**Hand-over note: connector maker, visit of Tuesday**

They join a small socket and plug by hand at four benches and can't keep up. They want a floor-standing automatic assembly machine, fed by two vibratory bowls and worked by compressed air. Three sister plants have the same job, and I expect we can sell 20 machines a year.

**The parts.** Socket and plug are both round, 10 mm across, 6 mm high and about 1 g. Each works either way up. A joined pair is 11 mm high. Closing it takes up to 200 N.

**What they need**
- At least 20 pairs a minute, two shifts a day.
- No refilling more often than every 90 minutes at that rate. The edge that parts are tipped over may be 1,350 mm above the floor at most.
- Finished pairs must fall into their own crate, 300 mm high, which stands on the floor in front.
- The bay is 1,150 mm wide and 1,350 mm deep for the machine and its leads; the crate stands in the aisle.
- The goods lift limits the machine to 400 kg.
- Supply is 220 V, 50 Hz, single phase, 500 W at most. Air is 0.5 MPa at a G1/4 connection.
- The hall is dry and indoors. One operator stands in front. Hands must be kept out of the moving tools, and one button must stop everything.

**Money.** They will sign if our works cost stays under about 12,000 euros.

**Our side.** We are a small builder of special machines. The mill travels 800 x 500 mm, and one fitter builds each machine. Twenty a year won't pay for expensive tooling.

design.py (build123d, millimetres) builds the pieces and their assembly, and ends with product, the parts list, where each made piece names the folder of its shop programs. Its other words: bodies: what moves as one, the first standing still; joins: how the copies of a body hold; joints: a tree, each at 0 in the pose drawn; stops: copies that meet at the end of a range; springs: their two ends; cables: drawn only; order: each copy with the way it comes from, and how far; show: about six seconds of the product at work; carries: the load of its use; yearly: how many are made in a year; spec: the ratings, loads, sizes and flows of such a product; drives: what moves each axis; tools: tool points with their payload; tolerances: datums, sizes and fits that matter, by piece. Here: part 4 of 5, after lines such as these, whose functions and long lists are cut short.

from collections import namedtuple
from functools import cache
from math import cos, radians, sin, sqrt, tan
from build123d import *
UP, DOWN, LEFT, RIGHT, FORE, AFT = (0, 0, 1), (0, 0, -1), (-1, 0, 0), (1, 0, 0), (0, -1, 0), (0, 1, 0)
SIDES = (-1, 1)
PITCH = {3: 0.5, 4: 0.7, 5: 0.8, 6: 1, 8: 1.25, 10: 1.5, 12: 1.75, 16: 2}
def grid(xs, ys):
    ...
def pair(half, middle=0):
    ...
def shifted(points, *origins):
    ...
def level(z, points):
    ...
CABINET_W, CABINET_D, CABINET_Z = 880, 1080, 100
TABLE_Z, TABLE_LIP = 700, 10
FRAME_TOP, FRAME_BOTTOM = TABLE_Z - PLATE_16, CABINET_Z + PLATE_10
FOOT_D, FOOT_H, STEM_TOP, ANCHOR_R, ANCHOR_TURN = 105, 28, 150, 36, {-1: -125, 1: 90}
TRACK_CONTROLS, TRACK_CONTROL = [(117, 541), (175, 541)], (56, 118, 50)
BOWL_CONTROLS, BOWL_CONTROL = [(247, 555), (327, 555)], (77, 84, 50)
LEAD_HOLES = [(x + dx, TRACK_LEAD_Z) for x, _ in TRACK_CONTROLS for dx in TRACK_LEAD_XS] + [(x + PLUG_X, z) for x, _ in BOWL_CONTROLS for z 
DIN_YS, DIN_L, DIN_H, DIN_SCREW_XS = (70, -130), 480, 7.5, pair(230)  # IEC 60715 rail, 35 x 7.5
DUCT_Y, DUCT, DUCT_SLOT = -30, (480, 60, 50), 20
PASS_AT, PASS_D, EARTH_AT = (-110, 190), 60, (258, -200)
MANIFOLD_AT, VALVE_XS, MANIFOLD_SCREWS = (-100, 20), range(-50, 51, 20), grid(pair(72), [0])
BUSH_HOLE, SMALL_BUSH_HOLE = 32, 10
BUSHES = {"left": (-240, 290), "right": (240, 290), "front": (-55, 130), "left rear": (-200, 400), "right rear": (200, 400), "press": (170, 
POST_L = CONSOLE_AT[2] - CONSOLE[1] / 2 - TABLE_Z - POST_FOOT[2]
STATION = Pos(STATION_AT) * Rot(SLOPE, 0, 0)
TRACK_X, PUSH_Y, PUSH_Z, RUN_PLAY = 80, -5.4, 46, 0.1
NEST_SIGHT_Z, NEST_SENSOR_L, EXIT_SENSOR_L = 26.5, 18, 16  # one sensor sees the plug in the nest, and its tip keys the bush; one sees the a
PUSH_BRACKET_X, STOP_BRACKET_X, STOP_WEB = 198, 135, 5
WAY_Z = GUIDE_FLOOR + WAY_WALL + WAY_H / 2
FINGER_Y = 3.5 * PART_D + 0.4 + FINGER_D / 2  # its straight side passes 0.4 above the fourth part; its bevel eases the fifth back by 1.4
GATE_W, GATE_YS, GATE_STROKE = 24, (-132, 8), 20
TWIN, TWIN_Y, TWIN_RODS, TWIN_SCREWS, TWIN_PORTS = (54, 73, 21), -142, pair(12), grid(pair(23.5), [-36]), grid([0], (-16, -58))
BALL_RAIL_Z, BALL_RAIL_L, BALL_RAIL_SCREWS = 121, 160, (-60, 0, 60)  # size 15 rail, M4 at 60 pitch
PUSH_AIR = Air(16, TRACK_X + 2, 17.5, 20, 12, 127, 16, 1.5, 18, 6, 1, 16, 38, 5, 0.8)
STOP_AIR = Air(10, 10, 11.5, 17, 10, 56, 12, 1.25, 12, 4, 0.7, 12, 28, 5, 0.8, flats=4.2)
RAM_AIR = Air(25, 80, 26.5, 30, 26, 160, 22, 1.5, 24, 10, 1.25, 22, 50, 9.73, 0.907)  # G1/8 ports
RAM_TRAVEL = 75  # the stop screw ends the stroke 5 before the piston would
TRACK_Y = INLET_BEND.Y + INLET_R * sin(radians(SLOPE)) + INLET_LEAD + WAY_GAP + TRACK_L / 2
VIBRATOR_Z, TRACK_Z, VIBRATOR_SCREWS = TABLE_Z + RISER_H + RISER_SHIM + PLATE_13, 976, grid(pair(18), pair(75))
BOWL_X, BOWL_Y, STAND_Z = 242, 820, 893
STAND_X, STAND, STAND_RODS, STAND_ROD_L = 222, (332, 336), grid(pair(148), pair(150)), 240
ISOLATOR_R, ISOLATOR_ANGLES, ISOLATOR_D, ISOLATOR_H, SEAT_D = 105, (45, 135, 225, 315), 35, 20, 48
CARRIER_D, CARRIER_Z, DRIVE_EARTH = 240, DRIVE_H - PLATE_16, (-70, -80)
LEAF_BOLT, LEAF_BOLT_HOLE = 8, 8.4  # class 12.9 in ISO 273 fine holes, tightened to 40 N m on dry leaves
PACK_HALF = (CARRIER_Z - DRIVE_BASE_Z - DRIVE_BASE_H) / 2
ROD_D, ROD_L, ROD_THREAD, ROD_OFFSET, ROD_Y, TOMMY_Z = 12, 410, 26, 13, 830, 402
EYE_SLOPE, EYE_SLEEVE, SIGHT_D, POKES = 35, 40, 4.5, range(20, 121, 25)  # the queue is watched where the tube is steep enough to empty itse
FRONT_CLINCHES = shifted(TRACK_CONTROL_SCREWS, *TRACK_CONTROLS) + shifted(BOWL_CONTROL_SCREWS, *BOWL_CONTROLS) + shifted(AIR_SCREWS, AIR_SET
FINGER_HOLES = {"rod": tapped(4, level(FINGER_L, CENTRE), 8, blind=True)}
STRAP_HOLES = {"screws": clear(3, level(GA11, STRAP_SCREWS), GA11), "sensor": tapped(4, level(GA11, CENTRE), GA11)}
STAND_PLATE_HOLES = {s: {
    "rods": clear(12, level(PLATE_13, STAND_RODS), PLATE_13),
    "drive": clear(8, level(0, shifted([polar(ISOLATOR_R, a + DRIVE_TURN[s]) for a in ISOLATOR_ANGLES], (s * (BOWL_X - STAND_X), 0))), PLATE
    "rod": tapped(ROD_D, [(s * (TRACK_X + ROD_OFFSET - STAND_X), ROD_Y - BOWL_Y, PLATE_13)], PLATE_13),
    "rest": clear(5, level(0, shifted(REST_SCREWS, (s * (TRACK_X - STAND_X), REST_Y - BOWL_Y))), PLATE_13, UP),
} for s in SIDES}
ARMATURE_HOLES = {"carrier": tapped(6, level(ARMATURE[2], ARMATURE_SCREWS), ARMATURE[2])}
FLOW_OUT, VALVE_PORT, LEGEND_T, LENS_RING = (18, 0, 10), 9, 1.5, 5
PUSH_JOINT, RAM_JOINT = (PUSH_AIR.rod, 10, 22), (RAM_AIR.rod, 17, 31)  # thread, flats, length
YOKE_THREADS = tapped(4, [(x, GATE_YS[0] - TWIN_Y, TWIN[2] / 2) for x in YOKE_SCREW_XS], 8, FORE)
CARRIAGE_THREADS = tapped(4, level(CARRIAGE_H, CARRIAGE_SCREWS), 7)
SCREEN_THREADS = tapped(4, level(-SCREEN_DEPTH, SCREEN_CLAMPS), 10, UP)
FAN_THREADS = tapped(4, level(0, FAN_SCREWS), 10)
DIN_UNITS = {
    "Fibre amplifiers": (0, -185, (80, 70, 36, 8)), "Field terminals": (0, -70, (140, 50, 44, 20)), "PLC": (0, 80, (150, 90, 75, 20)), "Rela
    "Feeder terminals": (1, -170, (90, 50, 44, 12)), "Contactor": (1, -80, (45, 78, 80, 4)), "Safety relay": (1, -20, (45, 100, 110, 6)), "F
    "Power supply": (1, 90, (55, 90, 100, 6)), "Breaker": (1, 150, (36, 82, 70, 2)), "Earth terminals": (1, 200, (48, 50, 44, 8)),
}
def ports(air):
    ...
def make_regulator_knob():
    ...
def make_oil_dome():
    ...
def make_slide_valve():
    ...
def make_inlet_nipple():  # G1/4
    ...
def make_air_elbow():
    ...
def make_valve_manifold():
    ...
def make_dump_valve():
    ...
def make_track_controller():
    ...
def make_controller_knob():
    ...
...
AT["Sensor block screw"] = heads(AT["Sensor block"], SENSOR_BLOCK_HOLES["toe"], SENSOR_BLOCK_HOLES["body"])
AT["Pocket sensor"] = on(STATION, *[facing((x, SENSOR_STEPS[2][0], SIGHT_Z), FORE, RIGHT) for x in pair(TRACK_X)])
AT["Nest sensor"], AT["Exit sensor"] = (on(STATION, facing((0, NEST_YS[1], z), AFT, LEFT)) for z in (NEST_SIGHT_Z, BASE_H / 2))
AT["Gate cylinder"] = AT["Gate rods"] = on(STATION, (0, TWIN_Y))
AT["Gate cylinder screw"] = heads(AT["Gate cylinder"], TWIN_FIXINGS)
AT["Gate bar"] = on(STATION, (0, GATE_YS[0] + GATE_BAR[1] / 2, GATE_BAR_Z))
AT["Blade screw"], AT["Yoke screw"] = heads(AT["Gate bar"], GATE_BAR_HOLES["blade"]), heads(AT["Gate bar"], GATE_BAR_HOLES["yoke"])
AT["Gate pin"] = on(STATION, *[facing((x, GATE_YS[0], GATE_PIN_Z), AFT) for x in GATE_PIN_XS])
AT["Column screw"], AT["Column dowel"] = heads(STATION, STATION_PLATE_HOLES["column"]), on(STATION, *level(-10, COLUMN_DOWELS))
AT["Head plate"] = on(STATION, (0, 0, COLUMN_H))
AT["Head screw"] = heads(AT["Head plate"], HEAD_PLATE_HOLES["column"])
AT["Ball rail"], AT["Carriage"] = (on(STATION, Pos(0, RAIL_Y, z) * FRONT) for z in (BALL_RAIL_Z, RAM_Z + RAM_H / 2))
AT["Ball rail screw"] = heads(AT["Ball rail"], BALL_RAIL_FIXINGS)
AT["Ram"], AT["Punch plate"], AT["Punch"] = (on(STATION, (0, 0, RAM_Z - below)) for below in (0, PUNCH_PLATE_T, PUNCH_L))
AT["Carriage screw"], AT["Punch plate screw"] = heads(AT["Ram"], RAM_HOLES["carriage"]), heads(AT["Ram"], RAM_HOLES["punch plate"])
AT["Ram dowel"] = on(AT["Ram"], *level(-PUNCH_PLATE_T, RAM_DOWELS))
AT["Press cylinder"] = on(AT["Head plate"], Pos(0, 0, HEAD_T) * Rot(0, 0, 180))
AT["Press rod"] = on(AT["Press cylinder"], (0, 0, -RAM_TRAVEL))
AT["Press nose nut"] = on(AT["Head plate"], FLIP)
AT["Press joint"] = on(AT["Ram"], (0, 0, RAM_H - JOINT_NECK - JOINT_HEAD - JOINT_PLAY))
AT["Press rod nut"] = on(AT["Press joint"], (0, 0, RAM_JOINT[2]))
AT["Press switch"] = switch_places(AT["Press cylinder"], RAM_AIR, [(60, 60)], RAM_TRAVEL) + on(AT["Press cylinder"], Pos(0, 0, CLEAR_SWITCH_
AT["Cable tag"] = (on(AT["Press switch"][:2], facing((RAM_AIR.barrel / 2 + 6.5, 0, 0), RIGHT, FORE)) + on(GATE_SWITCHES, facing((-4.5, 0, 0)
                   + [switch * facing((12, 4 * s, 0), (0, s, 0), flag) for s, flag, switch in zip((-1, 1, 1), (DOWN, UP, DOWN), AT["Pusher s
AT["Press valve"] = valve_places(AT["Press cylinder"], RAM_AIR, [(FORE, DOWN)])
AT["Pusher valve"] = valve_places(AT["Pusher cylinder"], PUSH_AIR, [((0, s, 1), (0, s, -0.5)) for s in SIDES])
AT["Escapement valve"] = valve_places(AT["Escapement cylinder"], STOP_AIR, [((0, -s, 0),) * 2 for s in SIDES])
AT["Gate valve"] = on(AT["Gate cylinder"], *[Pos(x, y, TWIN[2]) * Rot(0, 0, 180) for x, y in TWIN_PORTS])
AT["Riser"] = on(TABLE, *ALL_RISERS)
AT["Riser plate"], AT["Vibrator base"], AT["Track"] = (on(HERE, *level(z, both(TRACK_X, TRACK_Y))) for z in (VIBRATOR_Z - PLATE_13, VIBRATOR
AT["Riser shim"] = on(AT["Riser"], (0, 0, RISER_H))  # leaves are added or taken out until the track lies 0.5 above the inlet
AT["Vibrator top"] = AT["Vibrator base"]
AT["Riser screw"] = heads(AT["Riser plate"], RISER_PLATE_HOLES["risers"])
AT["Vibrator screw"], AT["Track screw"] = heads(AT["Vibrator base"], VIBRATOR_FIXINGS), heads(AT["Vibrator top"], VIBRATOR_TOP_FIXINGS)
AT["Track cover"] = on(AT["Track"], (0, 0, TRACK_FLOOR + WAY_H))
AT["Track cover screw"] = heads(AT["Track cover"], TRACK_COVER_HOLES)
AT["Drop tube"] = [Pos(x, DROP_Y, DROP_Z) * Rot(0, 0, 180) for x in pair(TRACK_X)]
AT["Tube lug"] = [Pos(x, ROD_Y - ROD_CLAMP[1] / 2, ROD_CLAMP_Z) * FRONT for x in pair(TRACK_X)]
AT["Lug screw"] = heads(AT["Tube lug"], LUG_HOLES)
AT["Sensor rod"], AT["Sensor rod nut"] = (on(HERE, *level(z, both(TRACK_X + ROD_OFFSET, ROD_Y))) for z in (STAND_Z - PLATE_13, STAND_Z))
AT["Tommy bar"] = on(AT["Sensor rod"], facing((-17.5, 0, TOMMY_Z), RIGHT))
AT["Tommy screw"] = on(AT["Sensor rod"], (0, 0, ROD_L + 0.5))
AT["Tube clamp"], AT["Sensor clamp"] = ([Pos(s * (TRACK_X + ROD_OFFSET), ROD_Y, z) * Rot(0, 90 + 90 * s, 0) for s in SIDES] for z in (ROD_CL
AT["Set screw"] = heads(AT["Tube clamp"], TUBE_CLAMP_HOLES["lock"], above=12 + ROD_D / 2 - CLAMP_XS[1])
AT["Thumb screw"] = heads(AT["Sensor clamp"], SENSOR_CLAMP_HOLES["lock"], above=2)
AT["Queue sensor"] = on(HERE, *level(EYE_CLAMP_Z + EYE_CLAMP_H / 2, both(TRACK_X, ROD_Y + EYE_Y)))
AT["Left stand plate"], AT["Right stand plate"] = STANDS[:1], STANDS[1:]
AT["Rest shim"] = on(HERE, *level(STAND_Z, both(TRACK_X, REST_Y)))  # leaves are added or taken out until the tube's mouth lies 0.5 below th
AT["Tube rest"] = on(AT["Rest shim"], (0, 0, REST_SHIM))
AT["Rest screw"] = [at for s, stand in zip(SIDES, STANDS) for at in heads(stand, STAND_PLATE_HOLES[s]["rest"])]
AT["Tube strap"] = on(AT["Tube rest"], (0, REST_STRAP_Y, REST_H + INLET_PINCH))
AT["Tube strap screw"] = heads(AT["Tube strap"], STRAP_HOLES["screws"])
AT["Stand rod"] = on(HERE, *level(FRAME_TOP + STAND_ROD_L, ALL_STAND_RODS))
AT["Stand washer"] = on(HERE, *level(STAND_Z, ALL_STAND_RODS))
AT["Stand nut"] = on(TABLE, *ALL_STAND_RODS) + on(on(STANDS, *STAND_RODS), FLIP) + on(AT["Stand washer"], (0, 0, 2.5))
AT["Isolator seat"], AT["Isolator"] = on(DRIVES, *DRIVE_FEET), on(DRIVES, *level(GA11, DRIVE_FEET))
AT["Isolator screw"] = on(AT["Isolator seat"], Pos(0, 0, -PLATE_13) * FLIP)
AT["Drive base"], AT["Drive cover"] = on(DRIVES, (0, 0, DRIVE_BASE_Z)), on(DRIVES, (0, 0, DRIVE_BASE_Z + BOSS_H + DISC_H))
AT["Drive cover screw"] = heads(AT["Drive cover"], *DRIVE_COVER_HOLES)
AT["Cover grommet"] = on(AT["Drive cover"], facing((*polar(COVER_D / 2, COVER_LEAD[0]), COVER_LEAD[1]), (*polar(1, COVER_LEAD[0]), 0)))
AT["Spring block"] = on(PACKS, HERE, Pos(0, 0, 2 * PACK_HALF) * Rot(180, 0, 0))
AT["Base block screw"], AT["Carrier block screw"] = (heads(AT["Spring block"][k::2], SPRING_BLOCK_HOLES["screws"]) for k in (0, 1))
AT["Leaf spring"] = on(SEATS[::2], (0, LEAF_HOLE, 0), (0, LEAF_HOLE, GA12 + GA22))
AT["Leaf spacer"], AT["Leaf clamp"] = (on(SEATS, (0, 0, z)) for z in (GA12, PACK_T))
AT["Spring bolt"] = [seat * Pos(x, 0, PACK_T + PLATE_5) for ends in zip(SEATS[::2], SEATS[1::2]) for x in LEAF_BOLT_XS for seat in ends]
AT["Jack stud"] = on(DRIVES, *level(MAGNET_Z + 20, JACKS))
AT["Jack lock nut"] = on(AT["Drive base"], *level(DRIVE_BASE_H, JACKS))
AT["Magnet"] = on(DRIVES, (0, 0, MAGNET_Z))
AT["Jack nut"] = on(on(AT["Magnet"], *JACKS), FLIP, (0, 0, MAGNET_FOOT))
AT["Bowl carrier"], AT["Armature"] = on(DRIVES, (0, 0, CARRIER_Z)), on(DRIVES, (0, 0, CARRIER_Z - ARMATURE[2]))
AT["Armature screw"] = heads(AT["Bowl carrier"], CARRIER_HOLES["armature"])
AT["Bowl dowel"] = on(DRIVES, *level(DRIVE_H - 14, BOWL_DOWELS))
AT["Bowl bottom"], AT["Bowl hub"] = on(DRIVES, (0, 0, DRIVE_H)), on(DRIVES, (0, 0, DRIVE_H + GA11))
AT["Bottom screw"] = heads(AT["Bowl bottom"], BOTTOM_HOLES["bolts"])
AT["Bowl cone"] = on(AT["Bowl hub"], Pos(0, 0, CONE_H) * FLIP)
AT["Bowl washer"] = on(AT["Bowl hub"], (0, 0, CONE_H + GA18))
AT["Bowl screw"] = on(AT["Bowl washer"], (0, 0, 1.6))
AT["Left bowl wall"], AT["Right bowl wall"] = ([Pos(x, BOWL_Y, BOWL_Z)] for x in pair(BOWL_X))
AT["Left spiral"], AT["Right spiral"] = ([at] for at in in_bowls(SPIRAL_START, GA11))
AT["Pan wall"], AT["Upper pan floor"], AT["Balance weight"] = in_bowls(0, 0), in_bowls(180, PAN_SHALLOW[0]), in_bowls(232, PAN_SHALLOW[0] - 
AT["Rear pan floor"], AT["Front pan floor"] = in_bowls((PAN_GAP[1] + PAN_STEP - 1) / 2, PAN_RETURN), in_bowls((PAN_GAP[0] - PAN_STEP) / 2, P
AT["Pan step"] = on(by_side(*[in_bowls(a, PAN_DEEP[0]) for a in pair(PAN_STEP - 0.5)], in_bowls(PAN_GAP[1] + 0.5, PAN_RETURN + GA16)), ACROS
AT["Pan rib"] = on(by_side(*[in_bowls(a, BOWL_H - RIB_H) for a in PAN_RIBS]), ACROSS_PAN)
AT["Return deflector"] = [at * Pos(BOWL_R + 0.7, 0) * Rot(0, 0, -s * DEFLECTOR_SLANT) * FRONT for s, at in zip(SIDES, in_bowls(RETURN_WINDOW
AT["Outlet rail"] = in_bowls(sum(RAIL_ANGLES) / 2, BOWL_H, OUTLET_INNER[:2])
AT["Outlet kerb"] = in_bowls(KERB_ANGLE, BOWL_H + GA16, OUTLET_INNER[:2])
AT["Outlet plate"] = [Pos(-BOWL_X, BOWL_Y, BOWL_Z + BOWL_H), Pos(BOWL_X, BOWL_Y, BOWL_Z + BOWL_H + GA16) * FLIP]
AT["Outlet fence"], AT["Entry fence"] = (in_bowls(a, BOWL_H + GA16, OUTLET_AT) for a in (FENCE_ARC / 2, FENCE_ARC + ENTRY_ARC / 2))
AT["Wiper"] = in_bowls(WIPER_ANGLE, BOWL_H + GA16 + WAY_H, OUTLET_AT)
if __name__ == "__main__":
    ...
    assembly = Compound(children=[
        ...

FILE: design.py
        *[at * make_regulator_knob() for at in AT["Regulator knob"]],  # Regulator knob
        *[at * make_oil_dome() for at in AT["Oil dome"]],  # Oil dome
        *[at * make_slide_valve() for at in AT["Slide valve"]],  # Slide valve
        *[at * make_inlet_nipple() for at in AT["Inlet nipple"]],  # Inlet nipple
        *[at * make_air_elbow() for at in AT["Air elbow"]],  # Air elbow
        *[at * make_valve_manifold() for at in AT["Valve manifold"]],  # Valve manifold
        *[at * make_dump_valve() for at in AT["Dump valve"]],  # Dump valve
        *[at * make_track_controller() for at in AT["Track controller"]],  # Track controller
        *[at * make_controller_knob() for at in AT["Controller knob"]],  # Controller knob
        *[at * make_rocker_frame() for at in AT["Rocker frame"]],  # Rocker frame
        *[at * make_rocker() for at in AT["Rocker"]],  # Rocker
        *[at * make_bowl_controller() for at in AT["Bowl controller"]],  # Bowl controller
        *[at * make_keypad() for at in AT["Keypad"]],  # Keypad
        *[at * make_display() for at in AT["Display"]],  # Display
        *[at * make_output_plug() for at in AT["Output plug"]],  # Output plug
        *[at * make_screen() for at in AT["Screen"]],  # Screen
        *[at * make_screen_glass() for at in AT["Screen glass"]],  # Screen glass
        *[at * make_screen_clamp() for at in AT["Screen clamp"]],  # Screen clamp
        *[at * make_legend_holder() for at in AT["Legend holder"]],  # Legend holder
        *[at * make_start_button() for at in AT["Start button"]],  # Start button
        *[at * make_selector_switch() for at in AT["Selector switch"]],  # Selector switch
        *[at * make_stop_button() for at in AT["Stop button"]],  # Stop button
        *[at * make_main_switch() for at in AT["Main switch"]],  # Main switch
        *[at * make_light_base() for at in AT["Light base"]],  # Light base
        *[at * make_lens() for at in AT["Green lens"]],  # Green lens
        *[at * make_lens() for at in AT["Amber lens"]],  # Amber lens
        *[at * make_lens() for at in AT["Red lens"]],  # Red lens
        *[at * make_lens_ring() for at in AT["Lens ring"]],  # Lens ring
        *[at * make_fan() for at in AT["Fan"]],  # Fan
        *[at * make_din_rail() for at in AT["DIN rail"]],  # DIN rail
        *[at * make_wiring_duct() for at in AT["Wiring duct"]],  # Wiring duct
        *[at * make_din_unit(*DIN_UNITS["Fibre amplifiers"][2]) for at in AT["Fibre amplifiers"]],  # Fibre amplifiers
        *[at * make_din_unit(*DIN_UNITS["Field terminals"][2]) for at in AT["Field terminals"]],  # Field terminals
        *[at * make_din_unit(*DIN_UNITS["PLC"][2]) for at in AT["PLC"]],  # PLC
        *[at * make_din_unit(*DIN_UNITS["Relays"][2]) for at in AT["Relays"]],  # Relays
        *[at * make_din_unit(*DIN_UNITS["Feeder terminals"][2]) for at in AT["Feeder terminals"]],  # Feeder terminals
        *[at * make_din_unit(*DIN_UNITS["Contactor"][2]) for at in AT["Contactor"]],  # Contactor
        *[at * make_din_unit(*DIN_UNITS["Safety relay"][2]) for at in AT["Safety relay"]],  # Safety relay
        *[at * make_din_unit(*DIN_UNITS["Fuse terminal"][2]) for at in AT["Fuse terminal"]],  # Fuse terminal
        *[at * make_din_unit(*DIN_UNITS["Power supply"][2]) for at in AT["Power supply"]],  # Power supply
        *[at * make_din_unit(*DIN_UNITS["Breaker"][2]) for at in AT["Breaker"]],  # Breaker
        *[at * make_din_unit(*DIN_UNITS["Earth terminals"][2]) for at in AT["Earth terminals"]],  # Earth terminals
        *[at * make_earth_lug() for at in AT["Earth lug"]],  # Earth lug
    ])

# ---------------------------------------------------------------- product

S235, DC01, GALVANISED, SS304 = "mild steel S235", "steel DC01", "galvanised steel DX51D", "stainless steel 304"
C45, CRMO, O1, SPRING, IRON = "steel C45", "alloy steel 42CrMo4", "tool steel O1", "spring steel", "cast iron"
AL6061, AL6063 = "aluminium 6061-T6", "aluminium 6063-T6"
OFF_WHITE, CREAM, GREY, LINING, BLACK_PAINT = "#dcded6 paint", "#e2dfd0 paint", "#bdbdb5 paint", "#12806a paint", "#23262a paint"
CHROME, NICKEL, ZINC, STAINLESS, BLACKENED = "chrome", "nickel", "zinc steel", "stainless steel", "blackened steel"
ANODISED = "aluminium"
BLACK, RED, RUBBER, WIRE, EARTH = "black plastic", "#e8394a plastic", "black rubber", "#2b56a8 plastic", "#7fae2e plastic"


def made(material, finish, names, **more):
    return {name: {"folder": name.lower().replace(" ", "_"), "material": material, "finish": finish, **more} for name in names}


def bought(name, finish=None, material=None, grams=None, *screwed):
    facts = {"bought": name, "finish": finish, "material": material, "grams": grams, "threads": list(screwed)}
    return {key: value for key, value in facts.items() if value}


def thread(d, length, at=(0, 0, 0), way=UP, male=False, pitch=None):
    return {"male": male, "d": d, "pitch": pitch or PITCH[d], "from": list(at), "to": list(Vector(at) + Vector(way) * length)}


def threads(holes):
    return [thread(holes.d, holes.depth, at, holes.way) for at in holes.at]


def cylinder_name(air):
    return f"double-acting air cylinder {air.bore} x {air.stroke} with reed switches" + ", non-rotating rod" * bool(air.flats)


def cylinder_threads(air):
    return [thread(air.nose, air.nose_l, way=DOWN, male=True, pitch=air.nose_pitch), *[thread(air.port, 4.5, at, LEFT, pitch=air.port_pitch) for at in ports(air)]]


def rod_thread(air):
    return thread(air.rod, air.thread, (0, 0, -air.out), male=True, pitch=air.rod_pitch)


def joint_thread(joint, air):
    return thread(air.rod, joint[2] - 13, (0, 0, joint[2]), DOWN, pitch=air.rod_pitch)


FOOT_UNIT = "levelling foot M16, pad 105"
ENTRY_UNIT = "snap-in membrane cable entry for a 32 mm hole, nine lines, IP65"
TWIN_UNIT = f"twin-rod air cylinder 16 x {GATE_STROKE} with two reed switches"
RAIL_UNIT = f"linear ball guide, size 15, rail {BALL_RAIL_L}"
MAGNET_UNIT = "vibrator solenoid actuator: laminated magnet with its armature, 220 V 160 VA"
VIBRATOR_UNIT = "linear vibrator, electromagnetic actuator 220 V 30 VA"
AIR_UNIT = "air set G1/4: slide valve, filter-regulator with gauge, lubricator, elbows"
TRACK_CONTROL_UNIT = "vibrator controller 220 V 2 A"
BOWL_CONTROL_UNIT = "digital bowl feeder controller 220 V 3 A"
SCREEN_UNIT = "7-inch touch screen 24 V 5 W"
LIGHT_UNIT = "three-colour tower light 24 V 4 W on a folding base"
SMALL_VALVE = ("meter-out flow valve, M5 to 4 mm tube", NICKEL, "brass", 8, thread(5, 3.5, way=DOWN, male=True))
OPERATOR_THREAD = thread(22, 16, way=DOWN, male=True, pitch=1)

PIECES = {
    **made(S235, OFF_WHITE, ["Leg", "Cross rail", "Top rail", "Floor rail", "Foot plate", "Gusset", "Panel tab", "Console pad"]),
    **made(DC01, OFF_WHITE, ["Front panel", "Rear panel", "Side panel", "Console", "Console back"]),
    **made(DC01, CREAM, ["Drive cover"]),
    **made(GALVANISED, ZINC, ["Cabinet floor", "Backplate", "Backplate angle"]),
    **made(S235, CHROME, ["Table", "Station plate", "Left stand plate", "Right stand plate", "Front pillar", "Rear pillar", "Riser", "Riser plate"]),
    **made(S235, ZINC, ["Isolator seat", "Leaf clamp", "Leaf spacer"]),
    **made(SS304, STAINLESS, ["Nameplate", "Chute", "Chute lid", "Chute hanger", "Drop pipe", "Pipe flange", "Guide cover", "Inlet strap", "Tube strap", "Inlet tube", "Track cover", "Drop tube", "Tube lug", "Chute foot", "Entry fence", "Wiper", "Bowl hub"]),
    **made(AL6063, ANODISED, ["Post"]),
    **made(AL6061, ANODISED, ["Post foot", "Pusher bracket", "Escapement bracket", "Inlet block", "Tube rest", "Tube clamp", "Sensor clamp", "Bowl carrier"]),
    **made(CRMO, BLACKENED, ["Nest base", "Nest block"]),
    **made(CRMO, CHROME, ["Sensor rod"]),
    **made(CRMO, NICKEL, ["Pusher guide", "Track"]),
    **made(O1, BLACKENED, ["Nest bush", "Pusher slide", "Gate blade", "Punch", "Escapement finger"]),
    **made(C45, NICKEL, ["Gate bar", "Press column", "Head plate", "Ram", "Punch plate"]),
    **made(C45, BLACKENED, ["Spring block", "Sensor block"]),
    **made(IRON, BLACK_PAINT, ["Drive base"]),
    **made(SPRING, BLACKENED, ["Leaf spring"]),
    **made(SS304, LINING, ["Bowl bottom", "Left spiral", "Right spiral", "Upper pan floor", "Rear pan floor", "Front pan floor", "Outlet fence", "Bowl cone", "Return deflector"]),
    # What gauges the parts is masked and runs bare: the outlet, its kerb and rail, the wiper and the foot of the fence
    **made(SS304, STAINLESS, ["Outlet plate", "Outlet kerb", "Outlet rail"]),
    **made(SS304, GREY, ["Pan step", "Pan rib", "Balance weight"]),
    **made(SS304, GREY, ["Left bowl wall", "Right bowl wall", "Pan wall"], inside=LINING),
    "Post screw": bought("ISO4762 M8x25", BLACKENED),
    "Isolator screw": bought("ISO4762 M8x25 with locking patch", BLACKENED),
    "Pillar screw": bought("ISO4762 M8x30 with locking patch", BLACKENED),
    "Column screw": bought("ISO4762 M8x30 with locking patch", BLACKENED),
    "Head screw": bought("ISO4762 M8x20 with locking patch", BLACKENED),
    "Bowl screw": bought("ISO4762 M8x35 with locking patch", BLACKENED),
    "Nest screw": bought("ISO4762 M6x35", BLACKENED),
    "Base block screw": bought("ISO4762 M6x30 with locking patch", BLACKENED),
    "Carrier block screw": bought("ISO4762 M6x30 with locking patch", BLACKENED),
    "Riser screw": bought("ISO4762 M6x16 with locking patch", BLACKENED),
    "Spring bolt": bought(f"ISO4762 M{LEAF_BOLT}x20 with locking patch", BLACKENED),
    "Vibrator screw": bought("ISO4762 M6x20 with locking patch", BLACKENED),
    "Armature screw": bought("ISO4762 M6x20 with locking patch", BLACKENED),
    "Bracket screw": bought("ISO4762 M5x20 with locking patch", BLACKENED),
    "Sensor block screw": bought("ISO4762 M5x20", BLACKENED),
    "Inlet screw": bought("ISO4762 M5x25", BLACKENED),
    "Rest screw": bought("ISO4762 M5x25 with locking patch", BLACKENED),
    "Punch plate screw": bought("ISO4762 M5x35 with locking patch", BLACKENED),
    "Track screw": bought("ISO4762 M5x16 with locking patch", BLACKENED),
    "Chute screw": bought("ISO4762 M5x12", BLACKENED),
    "Pipe screw": bought("ISO4762 M5x12", BLACKENED),
    "Guide screw": bought("ISO4762 M4x30", BLACKENED),
    "Gate cylinder screw": bought("ISO4762 M4x30", BLACKENED),
    "Valve screw": bought("ISO4762 M4x30", BLACKENED),
    "Carriage screw": bought("ISO4762 M4x35 with locking patch", BLACKENED),
    "Blade screw": bought("ISO4762 M4x16 with locking patch", BLACKENED),
    "Ball rail screw": bought("ISO4762 M4x16", BLACKENED),
    "Yoke screw": bought("ISO4762 M4x12 with locking patch", BLACKENED),
    "Lug screw": bought("ISO4762 M4x12 with locking patch", BLACKENED),
    "Guide cover screw": bought("ISO4762 M4x10", BLACKENED),
    "Screen screw": bought("ISO4762 M4x10", BLACKENED),
    "Panel screw": bought("ISO4762 M4x8", BLACKENED),
    "Angle screw": bought("ISO4762 M4x8", BLACKENED),
    "Tommy screw": bought("ISO4762 M4x6 with locking patch", STAINLESS),
    "Drive cover screw": bought("ISO4762 M4x8 with locking patch", BLACKENED),
    "Strap screw": bought("ISO4762 M3x10", BLACKENED),
    "Tube strap screw": bought("ISO4762 M3x10 with locking patch", BLACKENED),
    "Table screw": bought("ISO10642 M10x30", BLACKENED),
    "Station screw": bought("ISO10642 M8x30", BLACKENED),
    "Side screw": bought("ISO7380 M5x8"),
    "Bottom screw": bought("ISO7380 M6x16 with locking patch"),
    "Console screw": bought("ISO7380 M5x8"),
    "Floor screw": bought("ISO7380 M5x16"),
    "Backplate screw": bought("ISO7380 M5x16"),
    "Fan screw": bought("ISO7380 M4x10"),
    "Gear screw": bought("ISO7380 M4x6"),
    "Earth screw": bought("ISO7380 M4x8"),
    "Nameplate screw": bought("ISO7380 M3x6"),
    "Track cover screw": bought("ISO7380 M3x6 with locking patch"),
    "Foot nut": bought("ISO4032 M16"),
    "Stand nut": bought("ISO4032 M12"),
    "Jack nut": bought("ISO4032 M8"),
    "Jack lock nut": bought("ISO4035 M8"),
    "Sensor rod nut": bought("ISO4032 M12"),
    "Stop nut": bought("ISO4032 M6"),
    "Nameplate nut": bought("ISO4032 M3"),
    "Pusher rod nut": bought("ISO4035 M6"),
    "Escapement rod nut": bought("ISO4035 M4"),
    "Press rod nut": bought("ISO4035 M10x1.25"),
    "Pusher nose nut": bought("ISO4035 M16x1.5"),
    "Escapement nose nut": bought("ISO4035 M12x1.25"),
    "Press nose nut": bought("cylinder nose nut M22x1.5", ZINC, "steel", 25, thread(22, 8, pitch=1.5)),

    "Ring nut": bought("ring nut M22x1", BLACK, "PA6", 2, thread(22, 6, pitch=1)),
    "Gland nut": bought("gland lock nut M16x1.5", BLACK, "PA6", 2, thread(16, 5, pitch=1.5)),
    "Stand washer": bought("ISO7089 M12"),
    "Earth washer": bought("toothed lock washer M4", ZINC, "spring steel", 0.2),
    "Riser shim": bought("pack of shim washers M6, leaves of 0.1", STAINLESS, "steel", 3),
    "Rest shim": bought("pack of slotted shims 28x20 for two M5, leaves of 0.1 to 1", STAINLESS, "steel", 8),
    "Bowl washer": bought("ISO7089 M8"),
    "Stand rod": bought(f"ROD M12x{STAND_ROD_L}"),
    "Jack stud": bought("ROD M8x45"),
    "Stop screw": bought("ISO4017 M6x30"),
    "Set screw": bought("ISO4026 M5x12"),
    "Thumb screw": bought("knurled thumb screw M4x8", STAINLESS, "steel", 10, thread(4, 8, way=DOWN, male=True)),
    "Nest dowel": bought("ISO2338 6x40"),
    "Column dowel": bought("ISO2338 6x20"),
    "Bowl dowel": bought("ISO2338 6x20"),
    "Guide dowel": bought("ISO2338 5x24"),
    "Ram dowel": bought("ISO2338 5x16"),
    "Gate pin": bought("ISO2338 8x70"),
    "Tommy bar": bought("ISO2338 5x35"),
    "Clinch nut": bought("CLINCH M4"),
    "Rivet nut": bought("knurled rivet nut M5, small head", ZINC, "steel", 2, thread(5, 7, (0, 0, -5), DOWN)),
    "Gland": bought("GLAND M16"),
    "Panel grommet": bought("grommet for a 10 mm hole", RUBBER, "rubber", 1),
    "Cover grommet": bought("grommet for a 10 mm hole in a curved wall", "white rubber", "rubber", 1),
    "Air grommet": bought("grommet for a 17 mm hole", RUBBER, "rubber", 1),
    "Backplate grommet": bought("grommet for a 60 mm hole", RUBBER, "rubber", 3),
    "Table bush": bought(ENTRY_UNIT, "grey plastic", "PA6", 4),
    "Table seal": bought(ENTRY_UNIT, "grey rubber", "TPE", 2),
    "Plate bush": bought("snap-in cable bush for a 10 mm hole", "white plastic", "PA6", 2),
    "Post conduit": bought("PVC oval conduit 23 x 11", "grey plastic", "PVC", 40),
    "Cable tag": bought("flag tag on a cable", "#f2cf2a plastic", "PVC", 0.3),
    "Handle": bought("snap-in recessed pull 110 x 40", BLACK, "ABS", 15),
    "Foot pad": bought(FOOT_UNIT, BLACK, "PA6-GF30", 200),
    "Foot stem": bought(FOOT_UNIT, CHROME, "steel", 220, thread(16, STEM_TOP - FOOT_H - 26, (0, 0, 26), male=True)),
    "Isolator": bought("rubber-metal mount 35 x 20, M8 male and female", RUBBER, "rubber NR", 55, thread(8, 12), thread(8, 12, (0, 0, ISOLATOR_H), male=True)),
    "Pusher cylinder": bought(cylinder_name(PUSH_AIR), STAINLESS, "aluminium", 75, *cylinder_threads(PUSH_AIR)),
    "Pusher rod": bought(cylinder_name(PUSH_AIR), CHROME, "steel", 35, rod_thread(PUSH_AIR)),
    "Pusher switch": bought(cylinder_name(PUSH_AIR), BLACK, "PA6", 4),
    "Escapement cylinder": bought(cylinder_name(STOP_AIR), STAINLESS, "aluminium", 20, *cylinder_threads(STOP_AIR)),
    "Escapement rod": bought(cylinder_name(STOP_AIR), CHROME, "steel", 10, rod_thread(STOP_AIR)),
    "Escapement switch": bought(cylinder_name(STOP_AIR), BLACK, "PA6", 3),
    "Press cylinder": bought(cylinder_name(RAM_AIR), STAINLESS, "aluminium", 190, *cylinder_threads(RAM_AIR)),
    "Press rod": bought(cylinder_name(RAM_AIR), CHROME, "steel", 150, rod_thread(RAM_AIR)),
    "Press switch": bought(cylinder_name(RAM_AIR), BLACK, "PA6", 5),
    "Gate cylinder": bought(TWIN_UNIT, ANODISED, "aluminium", 170, *[thread(5, 4.5, at, DOWN) for at in level(TWIN[2], TWIN_PORTS)]),
    "Gate rods": bought(TWIN_UNIT, BLACKENED, "steel", 110, *threads(YOKE_THREADS)),
    "Pusher valve": bought(*SMALL_VALVE),
    "Escapement valve": bought(*SMALL_VALVE),
    "Gate valve": bought(*SMALL_VALVE),
    "Press valve": bought("meter-out flow valve, G1/8 to 6 mm tube (the lower with a pilot check, the upper with its pilot branch)", NICKEL, "brass", 25, thread(RAM_AIR.port, 3.5, way=DOWN, male=True, pitch=RAM_AIR.port_pitch)),
    "Pusher joint": bought("floating joint for a T-slot, M6", NICKEL, "steel", 9, joint_thread(PUSH_JOINT, PUSH_AIR)),
    "Press joint": bought("floating joint for a T-slot, M10x1.25", BLACKENED, "steel", 37, joint_thread(RAM_JOINT, RAM_AIR)),
    "Grease nipple": bought("grease nipple M5", NICKEL, "steel", 3, thread(5, 5, way=DOWN, male=True)),
    "Ball rail": bought(RAIL_UNIT, "steel", "steel", 200),
    "Carriage": bought(RAIL_UNIT, "steel", "steel", 150, *threads(CARRIAGE_THREADS)),
    "Magnet": bought(MAGNET_UNIT, "dark grey paint", "steel", 1900),
    "Armature": bought(MAGNET_UNIT, "dark grey paint", "steel", 420, *threads(ARMATURE_HOLES["carrier"])),
    "Vibrator base": bought(VIBRATOR_UNIT, OFF_WHITE, "steel", 2600),
    "Vibrator top": bought(VIBRATOR_UNIT, ANODISED, "aluminium", 250),
    "Pocket sensor": bought("fibre-optic sensor head M4x20", NICKEL, "brass", 4, thread(4, 20, way=DOWN, male=True)),
    "Nest sensor": bought(f"fibre-optic sensor head M4x{NEST_SENSOR_L}, short range", NICKEL, "brass", 4, thread(4, NEST_SENSOR_L, way=DOWN, male=True)),
    "Exit sensor": bought(f"fibre-optic sensor head M4x{EXIT_SENSOR_L}, short range", NICKEL, "brass", 4, thread(4, EXIT_SENSOR_L, way=DOWN, male=True)),
    "Track sensor": bought("fibre-optic sensor head M4x9, short range", NICKEL, "brass", 3, thread(4, 9, way=DOWN, male=True)),
    "Track sensor nut": bought("ISO4035 M4"),
    "Queue sensor": bought(f"fibre-optic sensor head M6 with a {EYE_SLEEVE} mm sleeve, short range", NICKEL, "brass", 12, thread(6, 36, way=DOWN, male=True)),
    "Air set body": bought(AIR_UNIT, ANODISED, "aluminium", 380),
    "Air set face": bought(AIR_UNIT, "#2559b0 plastic", "ABS", 3),
    "Gauge": bought(AIR_UNIT, "white plastic", "ABS", 10),
    "Air bowl": bought(AIR_UNIT, NICKEL, "aluminium", 70),
    "Drain cock": bought(AIR_UNIT, BLACK, "PA6", 4),
    "Regulator knob": bought(AIR_UNIT, BLACK, "PA6", 50),
    "Oil dome": bought(AIR_UNIT, "dark grey plastic", "PC", 6),
    "Slide valve": bought(AIR_UNIT, "#1f9ad6 paint", "aluminium", 110),
    "Inlet nipple": bought(AIR_UNIT, NICKEL, "brass", 12),
    "Air elbow": bought(AIR_UNIT, BLACK, "PA6", 12),
    "Valve manifold": bought("manifold with six 5/2 solenoid valves 24 V 2.5 W and silencers", ANODISED, "aluminium", 1100),
    "Dump valve": bought("3/2 solenoid soft-start and dump valve 24 V 3 W with pressure switch, G1/4", ANODISED, "aluminium", 300),
    "Track controller": bought(TRACK_CONTROL_UNIT, "#e9dcc3 paint", "steel", 380),
    "Controller knob": bought(TRACK_CONTROL_UNIT, BLACK, "ABS", 4),
    "Rocker frame": bought(TRACK_CONTROL_UNIT, BLACK, "PA6", 3),
    "Rocker": bought(TRACK_CONTROL_UNIT, RED, "PC", 2),
    "Bowl controller": bought(BOWL_CONTROL_UNIT, "#e59a4c plastic", "ABS V0", 400),
    "Keypad": bought(BOWL_CONTROL_UNIT, "#c4cbd0 plastic", "PC", 5),
    "Display": bought(BOWL_CONTROL_UNIT, "#5a1c28 plastic", "PC", 1),
    "Output plug": bought(BOWL_CONTROL_UNIT, BLACK, "PA6", 25),
    "Screen": bought(SCREEN_UNIT, "#56585c plastic", "ABS", 650, *threads(SCREEN_THREADS)),
    "Screen glass": bought(SCREEN_UNIT, "#9aa0a8 plastic", "glass", 35),
    "Screen clamp": bought("panel clamp of the touch screen", ZINC, "steel", 18),
    "Legend holder": bought("legend holder 22", BLACK, "ABS", 2),
    "Start button": bought("push button 22, 1 NO, 24 V", "#22a57e plastic", "PA6", 35, OPERATOR_THREAD),
    "Selector switch": bought("selector switch 22, hand, automatic and a sprung reset position, 24 V", BLACK, "PA6", 40, OPERATOR_THREAD),
    "Stop button": bought("latching emergency stop button 22, 2 NC, 24 V", RED, "PA6", 55, OPERATOR_THREAD),
    "Main switch": bought("isolator switch, 2 poles, 230 V 16 A", RED, "PA6", 110, OPERATOR_THREAD),
    "Light base": bought(LIGHT_UNIT, "#ecebe0 plastic", "ABS", 170, thread(22, 10, way=LEFT, male=True, pitch=1)),
    "Green lens": bought(LIGHT_UNIT, "#2fbf55 plastic", "PC", 25),
    "Amber lens": bought(LIGHT_UNIT, "#ff8a2b plastic", "PC", 25),
    "Red lens": bought(LIGHT_UNIT, RED, "PC", 25),
    "Lens ring": bought(LIGHT_UNIT, "white plastic", "ABS", 9),
    "Fan": bought("fan 120 x 38, 24 V 5 W", BLACK, "aluminium", 320, *threads(FAN_THREADS)),
    "DIN rail": bought(f"DIN rail 35 x 7.5 x {DIN_L}", ZINC, "steel", 170),
    "Wiring duct": bought("slotted wiring duct 60 x 50", "grey plastic", "PVC", 110),
    "Fibre amplifiers": bought("eight fibre amplifiers 24 V, DIN rail clip", BLACK, "PC", 145),
    "Field terminals": bought("three-level terminal blocks 24 V, 20 ways, DIN rail clip", "grey plastic", "PA6", 200),
    "PLC": bought("PLC 24 V, 28 inputs, 20 transistor outputs, serial port, DIN rail clip", "dark grey plastic", "ABS V0", 550),
    "Relays": bought("four interface relays 24 V, DIN rail clip", "#d98a2b plastic", "PA6", 180),
    "Feeder terminals": bought("terminal blocks 230 V, 12 ways (four each of live, neutral and earth), DIN rail clip", "grey plastic", "PA6", 130),
    "Contactor": bought("contactor 230 V 9 A, coil 24 V, DIN rail clip", "white plastic", "PA6", 350),
    "Safety relay": bought("two-channel safety relay 24 V with manual reset, DIN rail clip", "yellow plastic", "PA6", 280),
    "Fuse terminal": bought("fuse terminals 24 V 4 A, DIN rail clip", BLACK, "PA6", 60),
    "Power supply": bought("power supply 230 V to 24 V 100 W, DIN rail clip", ANODISED, "ABS V0", 420),
    "Breaker": bought("residual-current circuit breaker with overcurrent trip (RCBO) 230 V 10 A, curve C, 30 mA, DIN rail clip", "white plastic", "PA6", 210),
    "Earth terminals": bought("earth terminal blocks, 8 ways, DIN rail clip", "#7fae2e plastic", "PA6", 130),
    "Earth lug": bought("ring terminal M4", ZINC, "copper", 2),
}
PIECES["Escapement finger"]["threads"] = threads(FINGER_HOLES["rod"])
PIECES["Inlet strap"]["threads"] = threads(STRAP_HOLES["sensor"])
PIECES["Sensor rod"]["threads"] = [thread(ROD_D, ROD_THREAD, male=True)]
PIECES["Left stand plate"]["threads"], PIECES["Right stand plate"]["threads"] = (threads(STAND_PLATE_HOLES[s]["rod"]) for s in SIDES)

HAND = {-1: "left", 1: "right"}
PLACE = {f"{name}-{k}": at for name, places in AT.items() for k, at in enumerate(places, 1)}


def each(*names):
    return [f"{name}-{k + 1}" for name in names for k in range(len(AT[name]))]


def of(side, *names):
    """The copies on the left (-1) or the right (1)."""
    return [copy for name in names for k, copy in enumerate(each(name)) if (2 * k < len(AT[name])) == (side < 0)]


def handed(side, name):
    return [f"{HAND[side].capitalize()} {name}-1"]


def point(frame, at=(0, 0, 0)):
    return [round(v, 2) for v in (frame * Pos(at)).position]


def direction(frame, way):
    return [round(v, 6) for v in (frame * Pos(way)).position - frame.position]


def joined(how, firsts, seconds):
    """Each of the firsts to the nearest of the seconds."""
    return [[a, min(seconds, key=lambda b: (PLACE[a].position - PLACE[b].position).length), how] for a in firsts]


def put(copies, way=UP, travel=40, frame=None):
    """Steps that bring these copies in; the way that they come from is given in their own axes, or in the frame's."""
    steps = {}
    for copy in copies:
        steps.setdefault(tuple(direction(frame or PLACE[copy], way)), []).append(copy)
    return [{"put": names, "from": list(come), "travel": travel} for come, names in steps.items()]


def singly(copies, *how, **more):
    return [step for copy in copies for step in put([copy], *how, **more)]


def led(copies, frame, *moves):
    return [{"put": copies, "path": [direction(frame, move) for move in moves]}]


def earthed(k):
    return singly([f"{name}-{k}" for name in ("Earth lug", "Earth washer", "Earth screw")])


def group(name, *steps):
    return [{"group": name, "steps": sum(steps, [])}]


PANEL_NUTS, BACKPLATE_NUTS = each("Clinch nut")[:len(FRONT_CLINCHES)], each("Clinch nut")[len(FRONT_CLINCHES):]
BOWL_SHEETS = ("Bowl bottom", "Upper pan floor", "Rear pan floor", "Front pan floor", "Outlet plate")
BOWL_TRIM = ("Pan wall", "Pan step", "Balance weight", "Outlet fence", "Entry fence", "Wiper", "Outlet kerb", "Outlet rail", "Pan rib", "Return deflector")

BODIES = {
    "frame": each("Leg"),
    "ram": each("Ram", "Punch plate", "Punch", "Ram dowel", "Punch plate screw", "Carriage", "Carriage screw", "Press rod", "Press joint", "Press rod nut"),
    "gate": each("Gate rods", "Gate bar", "Gate blade", "Gate pin", "Blade screw", "Yoke screw"),
}
JOINTS = [
    {"name": "press", "type": "slide", "on": "frame", "moves": "ram", "at": point(AT["Ram"][0]), "axis": direction(STATION, UP), "range": [0, RAM_TRAVEL]},
    {"name": "gate", "type": "slide", "on": "frame", "moves": "gate", "at": point(AT["Gate bar"][0]), "axis": direction(STATION, AFT), "range": [0, GATE_STROKE]},
]
MOTORS = [  # cylinder forces at 0.5 MPa
    {"joint": "press", "by": each("Press cylinder", "Press rod"), "rated": 245, "peak": 245, "speed": 150},
    {"joint": "gate", "by": each("Gate cylinder", "Gate rods"), "rated": 200, "peak": 200, "speed": 200},
]
JOINS = [
    # MIG welds of the frame, stitch welds of its panels
    *[[rail, leg, "weld"] for rail in each("Cross rail") for leg in each("Leg") if PLACE[rail].position.Y == PLACE[leg].position.Y],
    *[[rail, leg, "weld"] for rail in each("Top rail", "Floor rail") for leg in each("Leg") if PLACE[rail].position.X == PLACE[leg].position.X],
    *[[rail, cross, "weld"] for rail in each("Floor rail")[1::2] for cross in each("Cross rail") if PLACE[rail].position.Z == PLACE[cross].position.Z],
    *joined("weld", each("Foot plate") + each("Panel tab")[:8], each("Leg")),
    *joined("weld", each("Gusset"), each("Cross rail")),
    *joined("weld", each("Gusset"), each("Top rail")),
    *joined("weld", each("Cross rail"), each("Front panel", "Rear panel")),
    # TIG welds
    *joined("weld", each("Panel tab")[8:] + each("Console pad"), each("Console")),
    *joined("weld", each("Chute lid", "Chute hanger", "Chute foot"), each("Chute")),
    *joined("weld", each("Pipe flange"), each("Drop pipe")),
    *joined("weld", each("Tube lug"), each("Drop tube")),
    *joined("crimp", each("Rivet nut"), each("Floor rail")),
    *joined("press", PANEL_NUTS, each("Front panel")),
    *joined("press", BACKPLATE_NUTS, each("Backplate")),
    # Dowels and pins
    *joined("press", each("Nest dowel", "Column dowel"), each("Station plate")),
    *joined("press", each("Guide dowel"), each("Nest block")),
    *joined("press", each("Ram dowel"), each("Ram")),
    *joined("press", each("Gate pin"), each("Gate bar")),
    *joined("press", each("Bowl dowel"), each("Bowl carrier")),
    # Straps, bushes and clips
    *joined("glue", each("Post conduit"), each("Post foot")),
    *joined("snap", each("Table bush"), each("Table")),
    *joined("snap", each("Plate bush"), each("Station plate")),
    *joined("clamp", each("Inlet strap"), each("Inlet tube")),
    *joined("clamp", each("Tube strap"), each("Drop tube")),
    *joined("snap", each("Handle"), each("Side panel")),
    *[[f"{name}-1", f"DIN rail-{rail + 1}", "snap"] for name, (rail, _, _) in DIN_UNITS.items()],
]

for s, hand in HAND.items():
    BODIES[f"{hand} pusher"] = of(s, "Pusher slide", "Pusher rod", "Pusher joint", "Pusher rod nut")
    BODIES[f"{hand} escapement"] = of(s, "Escapement rod", "Escapement finger", "Escapement rod nut")
    BODIES[f"{hand} track"] = of(s, "Vibrator top", "Track", "Track screw", "Track cover", "Track cover screw")
    BODIES[f"{hand} bowl"] = (of(s, "Bowl carrier", "Carrier block screw", "Armature", "Armature screw", "Bowl dowel", "Bottom screw", "Bowl hub", "Bowl cone", "Bowl washer", "Bowl screw", *BOWL_SHEETS, *BOWL_TRIM)
                              + of(s, "Spring block", "Leaf spacer", "Leaf clamp", "Spring bolt")[1::2] + handed(s, "bowl wall") + handed(s, "spiral"))
    JOINTS += [
        # The bowl has no pivot: it twists on its leaves at 100 Hz and rises 0.08 as it does; the track swings on its leaves 12 degrees above level
        {"name": f"{hand} bowl", "type": "hinge", "on": "frame", "moves": f"{hand} bowl", "at": [s * BOWL_X, BOWL_Y, STAND_Z + CARRIER_Z - PACK_HALF], "axis": UP, "range": [-0.2, 0.2]},
        {"name": f"{hand} track", "type": "slide", "on": "frame", "moves": f"{hand} track", "at": [s * TRACK_X, TRACK_Y, TRACK_Z], "axis": FORE, "range": [-0.2, 0.2]},
        {"name": f"{hand} escapement", "type": "slide", "on": "frame", "moves": f"{hand} escapement", "at": point(STATION, (s * STOP_BRACKET_X, FINGER_Y, WAY_Z)), "axis": [-s, 0, 0], "range": [0, STOP_AIR.stroke]},
        # The PLC lets a pusher advance only while the punch is clear and the other pusher has left the nest
        {"name": f"{hand} pusher", "type": "slide", "on": "frame", "moves": f"{hand} pusher", "at": point(STATION, (s * TRACK_X, PUSH_Y, PUSH_Z)), "axis": [-s, 0, 0], "range": [0, TRACK_X], "after": {"press": RAM_TRAVEL}},
    ]
    MOTORS += [
        {"joint": f"{hand} bowl", "by": of(s, "Magnet", "Armature"), "rated": 7.3, "peak": 14.6, "speed": 125},  # 160 VA put 0.9 T on 2000 mm2 of poles: 0 to 645 N on the slanted leaves
        {"joint": f"{hand} track", "by": of(s, "Vibrator base", "Vibrator top"), "rated": 30, "peak": 30, "speed": 125},
        {"joint": f"{hand} escapement", "by": of(s, "Escapement cylinder", "Escapement rod"), "rated": 39, "peak": 39, "speed": 100},
        {"joint": f"{hand} pusher", "by": of(s, "Pusher cylinder", "Pusher rod"), "rated": 100, "peak": 100, "speed": 300},
    ]
    JOINS += [  # TIG welds of the bowl
        *joined("weld", of(s, *BOWL_SHEETS, "Pan step", "Pan rib", "Return deflector") + handed(s, "spiral"), handed(s, "bowl wall")),
        *joined("weld", of(s, "Upper pan floor", "Rear pan floor", "Front pan floor", "Pan step", "Pan rib"), of(s, "Pan wall")),
        *joined("weld", of(s, "Outlet fence", "Entry fence", "Outlet kerb", "Outlet rail", "Pan rib", "Return deflector"), of(s, "Outlet plate")),
        *joined("weld", handed(s, "spiral"), of(s, "Bowl bottom")),
        *joined("weld", of(s, "Return deflector"), of(s, "Rear pan floor")),
        *joined("weld", of(s, "Wiper"), of(s, "Outlet fence")),
        *joined("weld", of(s, "Balance weight"), of(s, "Upper pan floor")),
    ]


def feeder_groups(s):
    hand, leaves = HAND[s], of(s, "Leaf spring")
    lower, upper = ({name: of(s, name)[k::2] for name in ("Spring block", "Leaf spacer", "Leaf clamp", "Spring bolt")} for k in (0, 1))
    return [
        *group(f"{hand} carrier", put(of(s, "Bowl carrier")), put(of(s, "Bowl dowel")), put(upper["Spring block"]), put(of(s, "Carrier block screw")), put(of(s, "Armature"), DOWN), put(of(s, "Armature screw"))),
        *group(f"{hand} drive", put(of(s, "Drive base")), earthed(4 + (s > 0)), put(of(s, "Isolator"), DOWN), put(of(s, "Jack stud")), put(of(s, "Jack lock nut")), put(of(s, "Jack nut")[::2], DOWN), put(of(s, "Magnet")), put(of(s, "Jack nut")[1::2], travel=80),
               put(lower["Spring block"]), put(of(s, "Base block screw")), put(leaves[::2]), put(lower["Leaf spacer"]), put(leaves[1::2]), put(lower["Leaf clamp"]), put(lower["Spring bolt"]),
               put(upper["Leaf spacer"], FORE), put([f"@{hand} carrier"], frame=HERE), put(upper["Leaf clamp"]), put(upper["Spring bolt"]),
               put(of(s, "Drive cover"), travel=150), put(of(s, "Drive cover screw")), put(of(s, "Cover grommet"))),
        *group(f"{hand} tube", put(of(s, "Drop tube")), put(of(s, "Tube lug"), AFT)),
        *group(f"{hand} bowl", put(handed(s, "bowl wall")), put(of(s, "Bowl bottom"), DOWN), put(handed(s, "spiral"), travel=120), put(of(s, "Rear pan floor"), DOWN, 70), put(of(s, "Pan step"), RIGHT),
               put(of(s, "Return deflector"), UP, 100, HERE), singly(of(s, "Upper pan floor", "Front pan floor"), travel=70), put(of(s, "Balance weight"), DOWN, 70), put(of(s, "Pan rib"), RIGHT),
               put(of(s, "Outlet plate"), frame=HERE), singly(of(s, "Outlet kerb", "Outlet rail", "Outlet fence", "Entry fence", "Wiper")), put(of(s, "Pan wall"), travel=120)),
        *group(f"{hand} track", put(of(s, "Vibrator base", "Vibrator top")), put(of(s, "Track")), put(of(s, "Track screw")), put(of(s, "Track cover")), put(of(s, "Track cover screw"))),
        *[step for unit, tool in (("Escapement", "Escapement finger"), ("Pusher", "Pusher joint")) for step in group(
            f"{hand} {unit.lower()}", put(of(s, f"{unit} bracket")), put(of(s, f"{unit} cylinder", f"{unit} rod", f"{unit} switch")), put(of(s, f"{unit} nose nut")),
            put(of(s, f"{unit} rod nut"), DOWN), put(of(s, tool), DOWN), put(of(s, f"{unit} valve")))],
    ]


def pairs_of(name):
    return [f"@{hand} {name}" for hand in HAND.values()]


ORDER = [
    *put(["Leg-1"]), *put(each("Cross rail")[:2]), *put(["Leg-3"], RIGHT), *put(each("Top rail", "Floor rail"), AFT, frame=HERE),
    *put(each("Cross rail")[2:], AFT, frame=HERE), *put(["Leg-2", "Leg-4"], AFT, 50),
    *put(each("Foot plate"), DOWN), *put(each("Gusset")), *put(each("Panel tab")[:8]), *put(each("Front panel", "Rear panel")),
    *put(PANEL_NUTS + each("Rivet nut")), *put(each("Foot nut")), *[step for k in range(1, 5) for step in put([f"Foot pad-{k}", f"Foot stem-{k}"], DOWN, 80)],
    *earthed(2), *put(each("Nameplate")), *put(each("Nameplate screw")), *put(each("Nameplate nut")), *put(each("Panel grommet", "Air grommet")),
    *put(each("Cabinet floor"), RIGHT, CABINET_W),
    *group("backplate", put(each("Backplate")), put(BACKPLATE_NUTS), put(each("DIN rail", "Wiring duct", "Backplate grommet")), earthed(1), put(each("Gear screw"), travel=60), put(each(*DIN_UNITS)),
           put(each("Valve manifold", "Dump valve")), put(each("Valve screw"), travel=70)),
    *put(["@backplate"], RIGHT, 400, HERE), *put(each("Backplate angle")), *put(each("Floor screw", "Angle screw"), travel=20),
    *led(each("Backplate screw")[:3], HERE, (0, 0, 30), (-600, 0, 0)), *led(each("Backplate screw")[3:], HERE, (0, 0, -20), (-600, 0, 0)),
    *put(each("Fan"), DOWN), *put(each("Fan screw", "Main switch", "Gland")), *put(["Ring nut-5", "Gland nut-1"], travel=60),
    *group("table", put(each("Table")), *[put(list(entry)) for entry in zip(each("Table bush"), each("Table seal"))], put(each("Front pillar", "Rear pillar", "Riser")), put(each("Pillar screw")), earthed(3)), *put(["@table"], frame=HERE), *put(each("Table screw")),
    *group("chute", put(each("Chute")), put(each("Chute lid")), put(each("Chute hanger"), DOWN), put(each("Chute foot"), FORE)),
    *led(["@chute"], HERE, (0, 120, 0), (0, 0, -10), (-200, 0, 0), (0, 0, -70), (-320, 0, 0)), *[step for s in SIDES for step in led(of(s, "Chute screw"), HERE, (0, 0, -60), (0, -100, 0), (420 * s, 0, 0))],
    *group("pipe", put(each("Drop pipe")), put(each("Pipe flange"), DOWN, 70)), *put(["@pipe"], UP, 300, HERE), *put(each("Pipe screw")),
    *feeder_groups(-1), *feeder_groups(1),
    *group("gate", put(each("Gate cylinder", "Gate rods")), put(each("Gate bar"), AFT), put(each("Yoke screw", "Gate pin")), put(each("Gate blade"), AFT), put(each("Blade screw", "Gate valve"))),
    *group("ram", put(each("Ram")), put(each("Ram dowel"), DOWN), put(each("Punch"), DOWN), put(each("Punch plate"), DOWN), put(each("Punch plate screw"), travel=50)),
    *group("press", put(each("Press column")), put(each("Ball rail")), put(each("Ball rail screw")), put(each("Carriage"), FORE, 120), put(each("Head plate")), put(each("Head screw")),
           put(each("Press cylinder", "Press rod", "Press switch"), travel=140), led(each("Press nose nut"), STATION, (0, 0, -118), (0, -60, 0)),
           put(each("Press rod nut"), DOWN), put(each("Press joint"), DOWN), put(["@ram"], FORE, 60, STATION), put(each("Carriage screw"), travel=70), put(each("Press valve"))),
    *group("nest base", put(each("Nest base")), put(each("Exit sensor"))),
    *group("station", put(each("Station plate")), put(each("Nest dowel", "Column dowel")), put(["@nest base"], frame=STATION), put(each("Nest block")),
           put(each("Nest screw", "Nest bush", "Guide dowel", "Grease nipple"), travel=50), put(each("Nest sensor")), put(each("Stop nut")), put(each("Stop screw")),
           put(["@gate"], FORE, 120, STATION), put(each("Gate cylinder screw")), put(each("Inlet block")), put(each("Inlet screw")),
           *[put([f"@{hand} escapement"], (s, 0, 0), 170, STATION) for s, hand in HAND.items()], put(each("Bracket screw")[:4], travel=70),
           put(each("Pusher guide")), put(each("Pusher slide"), frame=STATION), put(each("Inlet tube")), put(each("Inlet strap")), put(each("Strap screw", "Track sensor nut")), put(each("Track sensor")),
           singly(pairs_of("pusher"), frame=STATION), put(each("Bracket screw")[4:], travel=70), put(each("Guide cover")), put(each("Guide screw", "Guide cover screw")),
           put(each("Sensor block"), travel=60), put(each("Sensor block screw"), travel=60), put(each("Pocket sensor", "Plate bush")), put(["@press"], UP, 70, STATION), put(each("Column screw"))),
    *put(["@station"], frame=STATION), *put(each("Station screw")),
    *put(each("Riser shim")), *put(each("Riser plate")), *put(each("Riser screw")), *singly(pairs_of("track"), UP, 150, HERE), *put(each("Vibrator screw")),
    *group("post", put(each("Post")), put(each("Post foot"), DOWN), put(each("Post screw")[:2]), put(each("Post conduit"), travel=POST_L + 50)), *put(["@post"], UP, 600, HERE), *put(each("Post screw")[2:6]),
    *group("console", put(each("Console")), put(each("Console pad"), AFT, 120), put(each("Panel tab")[8:], DOWN)), *put(["@console"], frame=HERE),
    *led(each("Post screw")[6:], HERE, (0, 0, 30), (0, 80, 0)),
    *put(each("Light base", "Green lens", "Amber lens", "Red lens", "Lens ring"), RIGHT), *put(["Ring nut-4"]),
    *put(each("Legend holder")), *put(each("Start button", "Selector switch", "Stop button"), travel=60), *put(each("Ring nut")[:3], travel=60),
    *put(each("Screen", "Screen glass")), *put(each("Screen clamp"), travel=120), *put(each("Screen screw"), travel=100), *put(each("Console back"), AFT, 220), *put(each("Console screw"), travel=12),
    *put(each("Stand rod")), *put(each("Stand nut")[:8], travel=STAND_ROD_L), *put(each("Stand nut")[8:16], DOWN, 70), *put(each("Left stand plate", "Right stand plate"), travel=60),
    *put(each("Stand washer")), *put(each("Stand nut")[16:]), *put(each("Sensor rod nut")), *put(each("Sensor rod")),
    *put(each("Isolator seat")), *singly(pairs_of("drive"), UP, 420, HERE), *put(each("Isolator screw")),
    *put(each("Rest shim")), *put(each("Tube rest")), *put(each("Rest screw")), *singly(pairs_of("tube"), UP, 40, HERE), *put(each("Tube strap"), travel=15), *put(each("Tube strap screw"), travel=15),
    *put(each("Tube clamp"), UP, 100, HERE), *put(each("Lug screw")), *put(each("Set screw")),
    *singly(pairs_of("bowl"), UP, 220, HERE), *put(each("Bottom screw", "Bowl hub"), travel=120), *put(each("Bowl cone"), DOWN, 120), *put(each("Bowl washer")), *put(each("Bowl screw")),
    *put(each("Sensor clamp"), UP, 50, HERE), *put(each("Thumb screw")), *put(each("Queue sensor"), travel=90), *singly(each("Tommy bar")), *put(each("Tommy screw")),
    *[step for s in SIDES for step in put(of(s, "Track controller", "Controller knob", "Rocker frame", "Rocker"), frame=FRONT) + put(of(s, "Bowl controller", "Keypad", "Display", "Output plug"), frame=FRONT)],
    *put(each(*[name for name, piece in PIECES.items() if piece.get("bought") == AIR_UNIT]), frame=FRONT), *put(each("Panel screw"), travel=70),
    *put(each("Cable tag"), travel=20), *put(each("Side panel")), *put(each("Side screw", "Handle")),
]


def route(d, finish, *corners, widest=60):
    """A cable or tube along these corners, each rounded as widely as its neighbours allow."""
    corners = [Vector(corner) for corner in corners]
    legs = [b - a for a, b in zip(corners, corners[1:])]
    needs = [0, *[tan(radians(a.get_angle(b)) / 2) + 0.05 for a, b in zip(legs, legs[1:])], 0]
    through = []
    for start, leg, before, after in zip(corners, legs, needs, needs[1:]):
        radius = min(leg.length / (before + after), widest) if before + after else 0
        marks = (radius * before, leg.length - radius * after)
        through += [(start + leg.normalized() * mark, leg.normalized()) for mark in (marks if marks[1] - marks[0] > 1 else marks[:1])]
    return {"d": d, "finish": finish, "through": [["frame", [round(v, 2) for v in at], [round(v, 4) for v in way]] for at, way in through]}


def lanes(bore):
    """Places side by side in a bush, from its middle outward."""
    spots = sorted(grid(range(-21, 22, 7), range(-21, 22, 7)), key=lambda p: Vector(p).length)
    return (spot for spot in spots if Vector(spot).length < bore / 2 - 5)


LANES = {"backplate": lanes(PASS_D), **{name: lanes(BUSH_HOLE) for name in BUSHES}}


def via(frame, *points):
    return [point(frame, at) for at in points]


def down(bush):
    (x, y), = shifted([next(LANES[bush])], BUSHES[bush])
    return [(x, y, TABLE_Z + 45), (x, y, FRAME_TOP - 50)]


def across(way):
    """Through the backplate: 1 toward the electrics, -1 toward the valves."""
    (x, y), = shifted([next(LANES["backplate"])], PASS_AT)
    return via(BACKPLATE, (x, y, -55 * way), (x, y, 55 * way))


def terminal(unit, x, end, lead=35):
    """Into the top (1) or the bottom (-1) of a unit on the rails."""
    rail, middle, (_, height, _, _) = DIN_UNITS[unit]
    return via(BACKPLATE, *[(middle + x, DIN_YS[rail] + end * (height / 2 + out), 20) for out in (lead, 0)])


def ducted(d, finish, first, second, height):
    """From unit to unit through the slots of the duct; each end is (unit, x on the backplate)."""
    ends = [terminal(unit, x - DIN_UNITS[unit][1], 1 if DIN_UNITS[unit][0] else -1, 14) + via(BACKPLATE, (x, DUCT_Y, height)) for unit, x in (first, second)]
    return route(d, finish, ends[0][1], ends[0][0], ends[0][2], ends[1][2], *ends[1][:2], widest=28)


INPUTS = {"Field terminals": iter(range(-63, 64, 7)), "Fibre amplifiers": iter(range(-35, 36, 10))}
VALVE_PORTS = iter(grid(VALVE_XS, pair(VALVE_PORT)))


def signal(bush, *corners, unit="Field terminals", d=2.5):
    inside = [] if BUSHES[bush][0] > 0 else [(-80, 400, 600)] * (bush == "front") + across(1)
    return route(d, RUBBER, *corners, *down(bush), *inside, *terminal(unit, next(INPUTS[unit]), 1))


def fibre(bush, *corners):
    return signal(bush, *corners, unit="Fibre amplifiers", d=3)


def air_tube(bush, valve, *corners, d=4):
    x, y = next(VALVE_PORTS)
    inside = across(-1) if BUSHES[bush][0] > 0 else [(-90, 300, 450)] * (bush == "front")
    outlet = via(valve, FLOW_OUT, (FLOW_OUT[0] + 5 * d, 0, FLOW_OUT[2]))
    return route(d, BLACK, *outlet, *corners, *down(bush), *inside, *via(AT["Valve manifold"][0], (x, y, 115), (x, y, 61)))


def controller_leads(k):
    """The two leads of a feeder controller, from its underside through the front panel."""
    holes = LEAD_HOLES[2 * k:2 * k + 2]
    under = [TRACK_CONTROLS[0][1] - TRACK_CONTROL[1] / 2] * 2 if k < 2 else [BOWL_CONTROLS[0][1] - BOWL_CONTROL[1] / 2 - plug for plug in (50, 0)]
    return [[(x, -out, top), (x, -out, z), (x, 0, z), (x, 70, z)] for (x, z), top, out in zip(holes, under, (26, 26) if k < 2 else (32, 19))]


# Supply rails
#   220 V AC, 10 A: mains lead - main switch - breaker - power supply, and - contactor - feeder terminals - four controllers.
#     Bowl controllers (3 A) feed the magnets, 0.75 A each; track controllers (2 A) the vibrators, 0.15 A each. Each of these cables has live, neutral and earth.
#     From the earth terminals, wires of their own go to the backplate, the frame, the table, the power supply and the feeder terminals' earth blocks;
#     from these the earth runs on through each controller to its vibrator, or to the lug on its drive base, which stands on rubber.
#   24 V DC, 4 A: power supply - fuse - PLC, safety relay, field terminals, fan, and up the post to the screen and the tower light.
#   Air, 0.5 MPa: air set - soft-start and dump valve - manifold - two tubes to each cylinder. A pilot check under the piston keeps the ram up when the air is dumped.
# PLC inputs, 25: 13 reed switches, 8 fibre amplifiers (2 queues, 2 tracks, 2 pockets, nest, exit), start button, selector, pressure switch, the safety relay's signal contact.
# PLC outputs, 14: 6 valves (0.1 A each) and the dump valve, whose common runs through the safety relay; 3 lamps; 4 relays that run and stop the feeders.
# The stop button's two contacts go down the post to the safety relay, which drops the contactor and all seven valves, and ends the PLC's cycle.
# The selector's sprung position resets the relay and moves nothing. Start then fills the cylinders slowly, and they creep home; a second start, with the pressure switch closed, runs.
CABLES = []
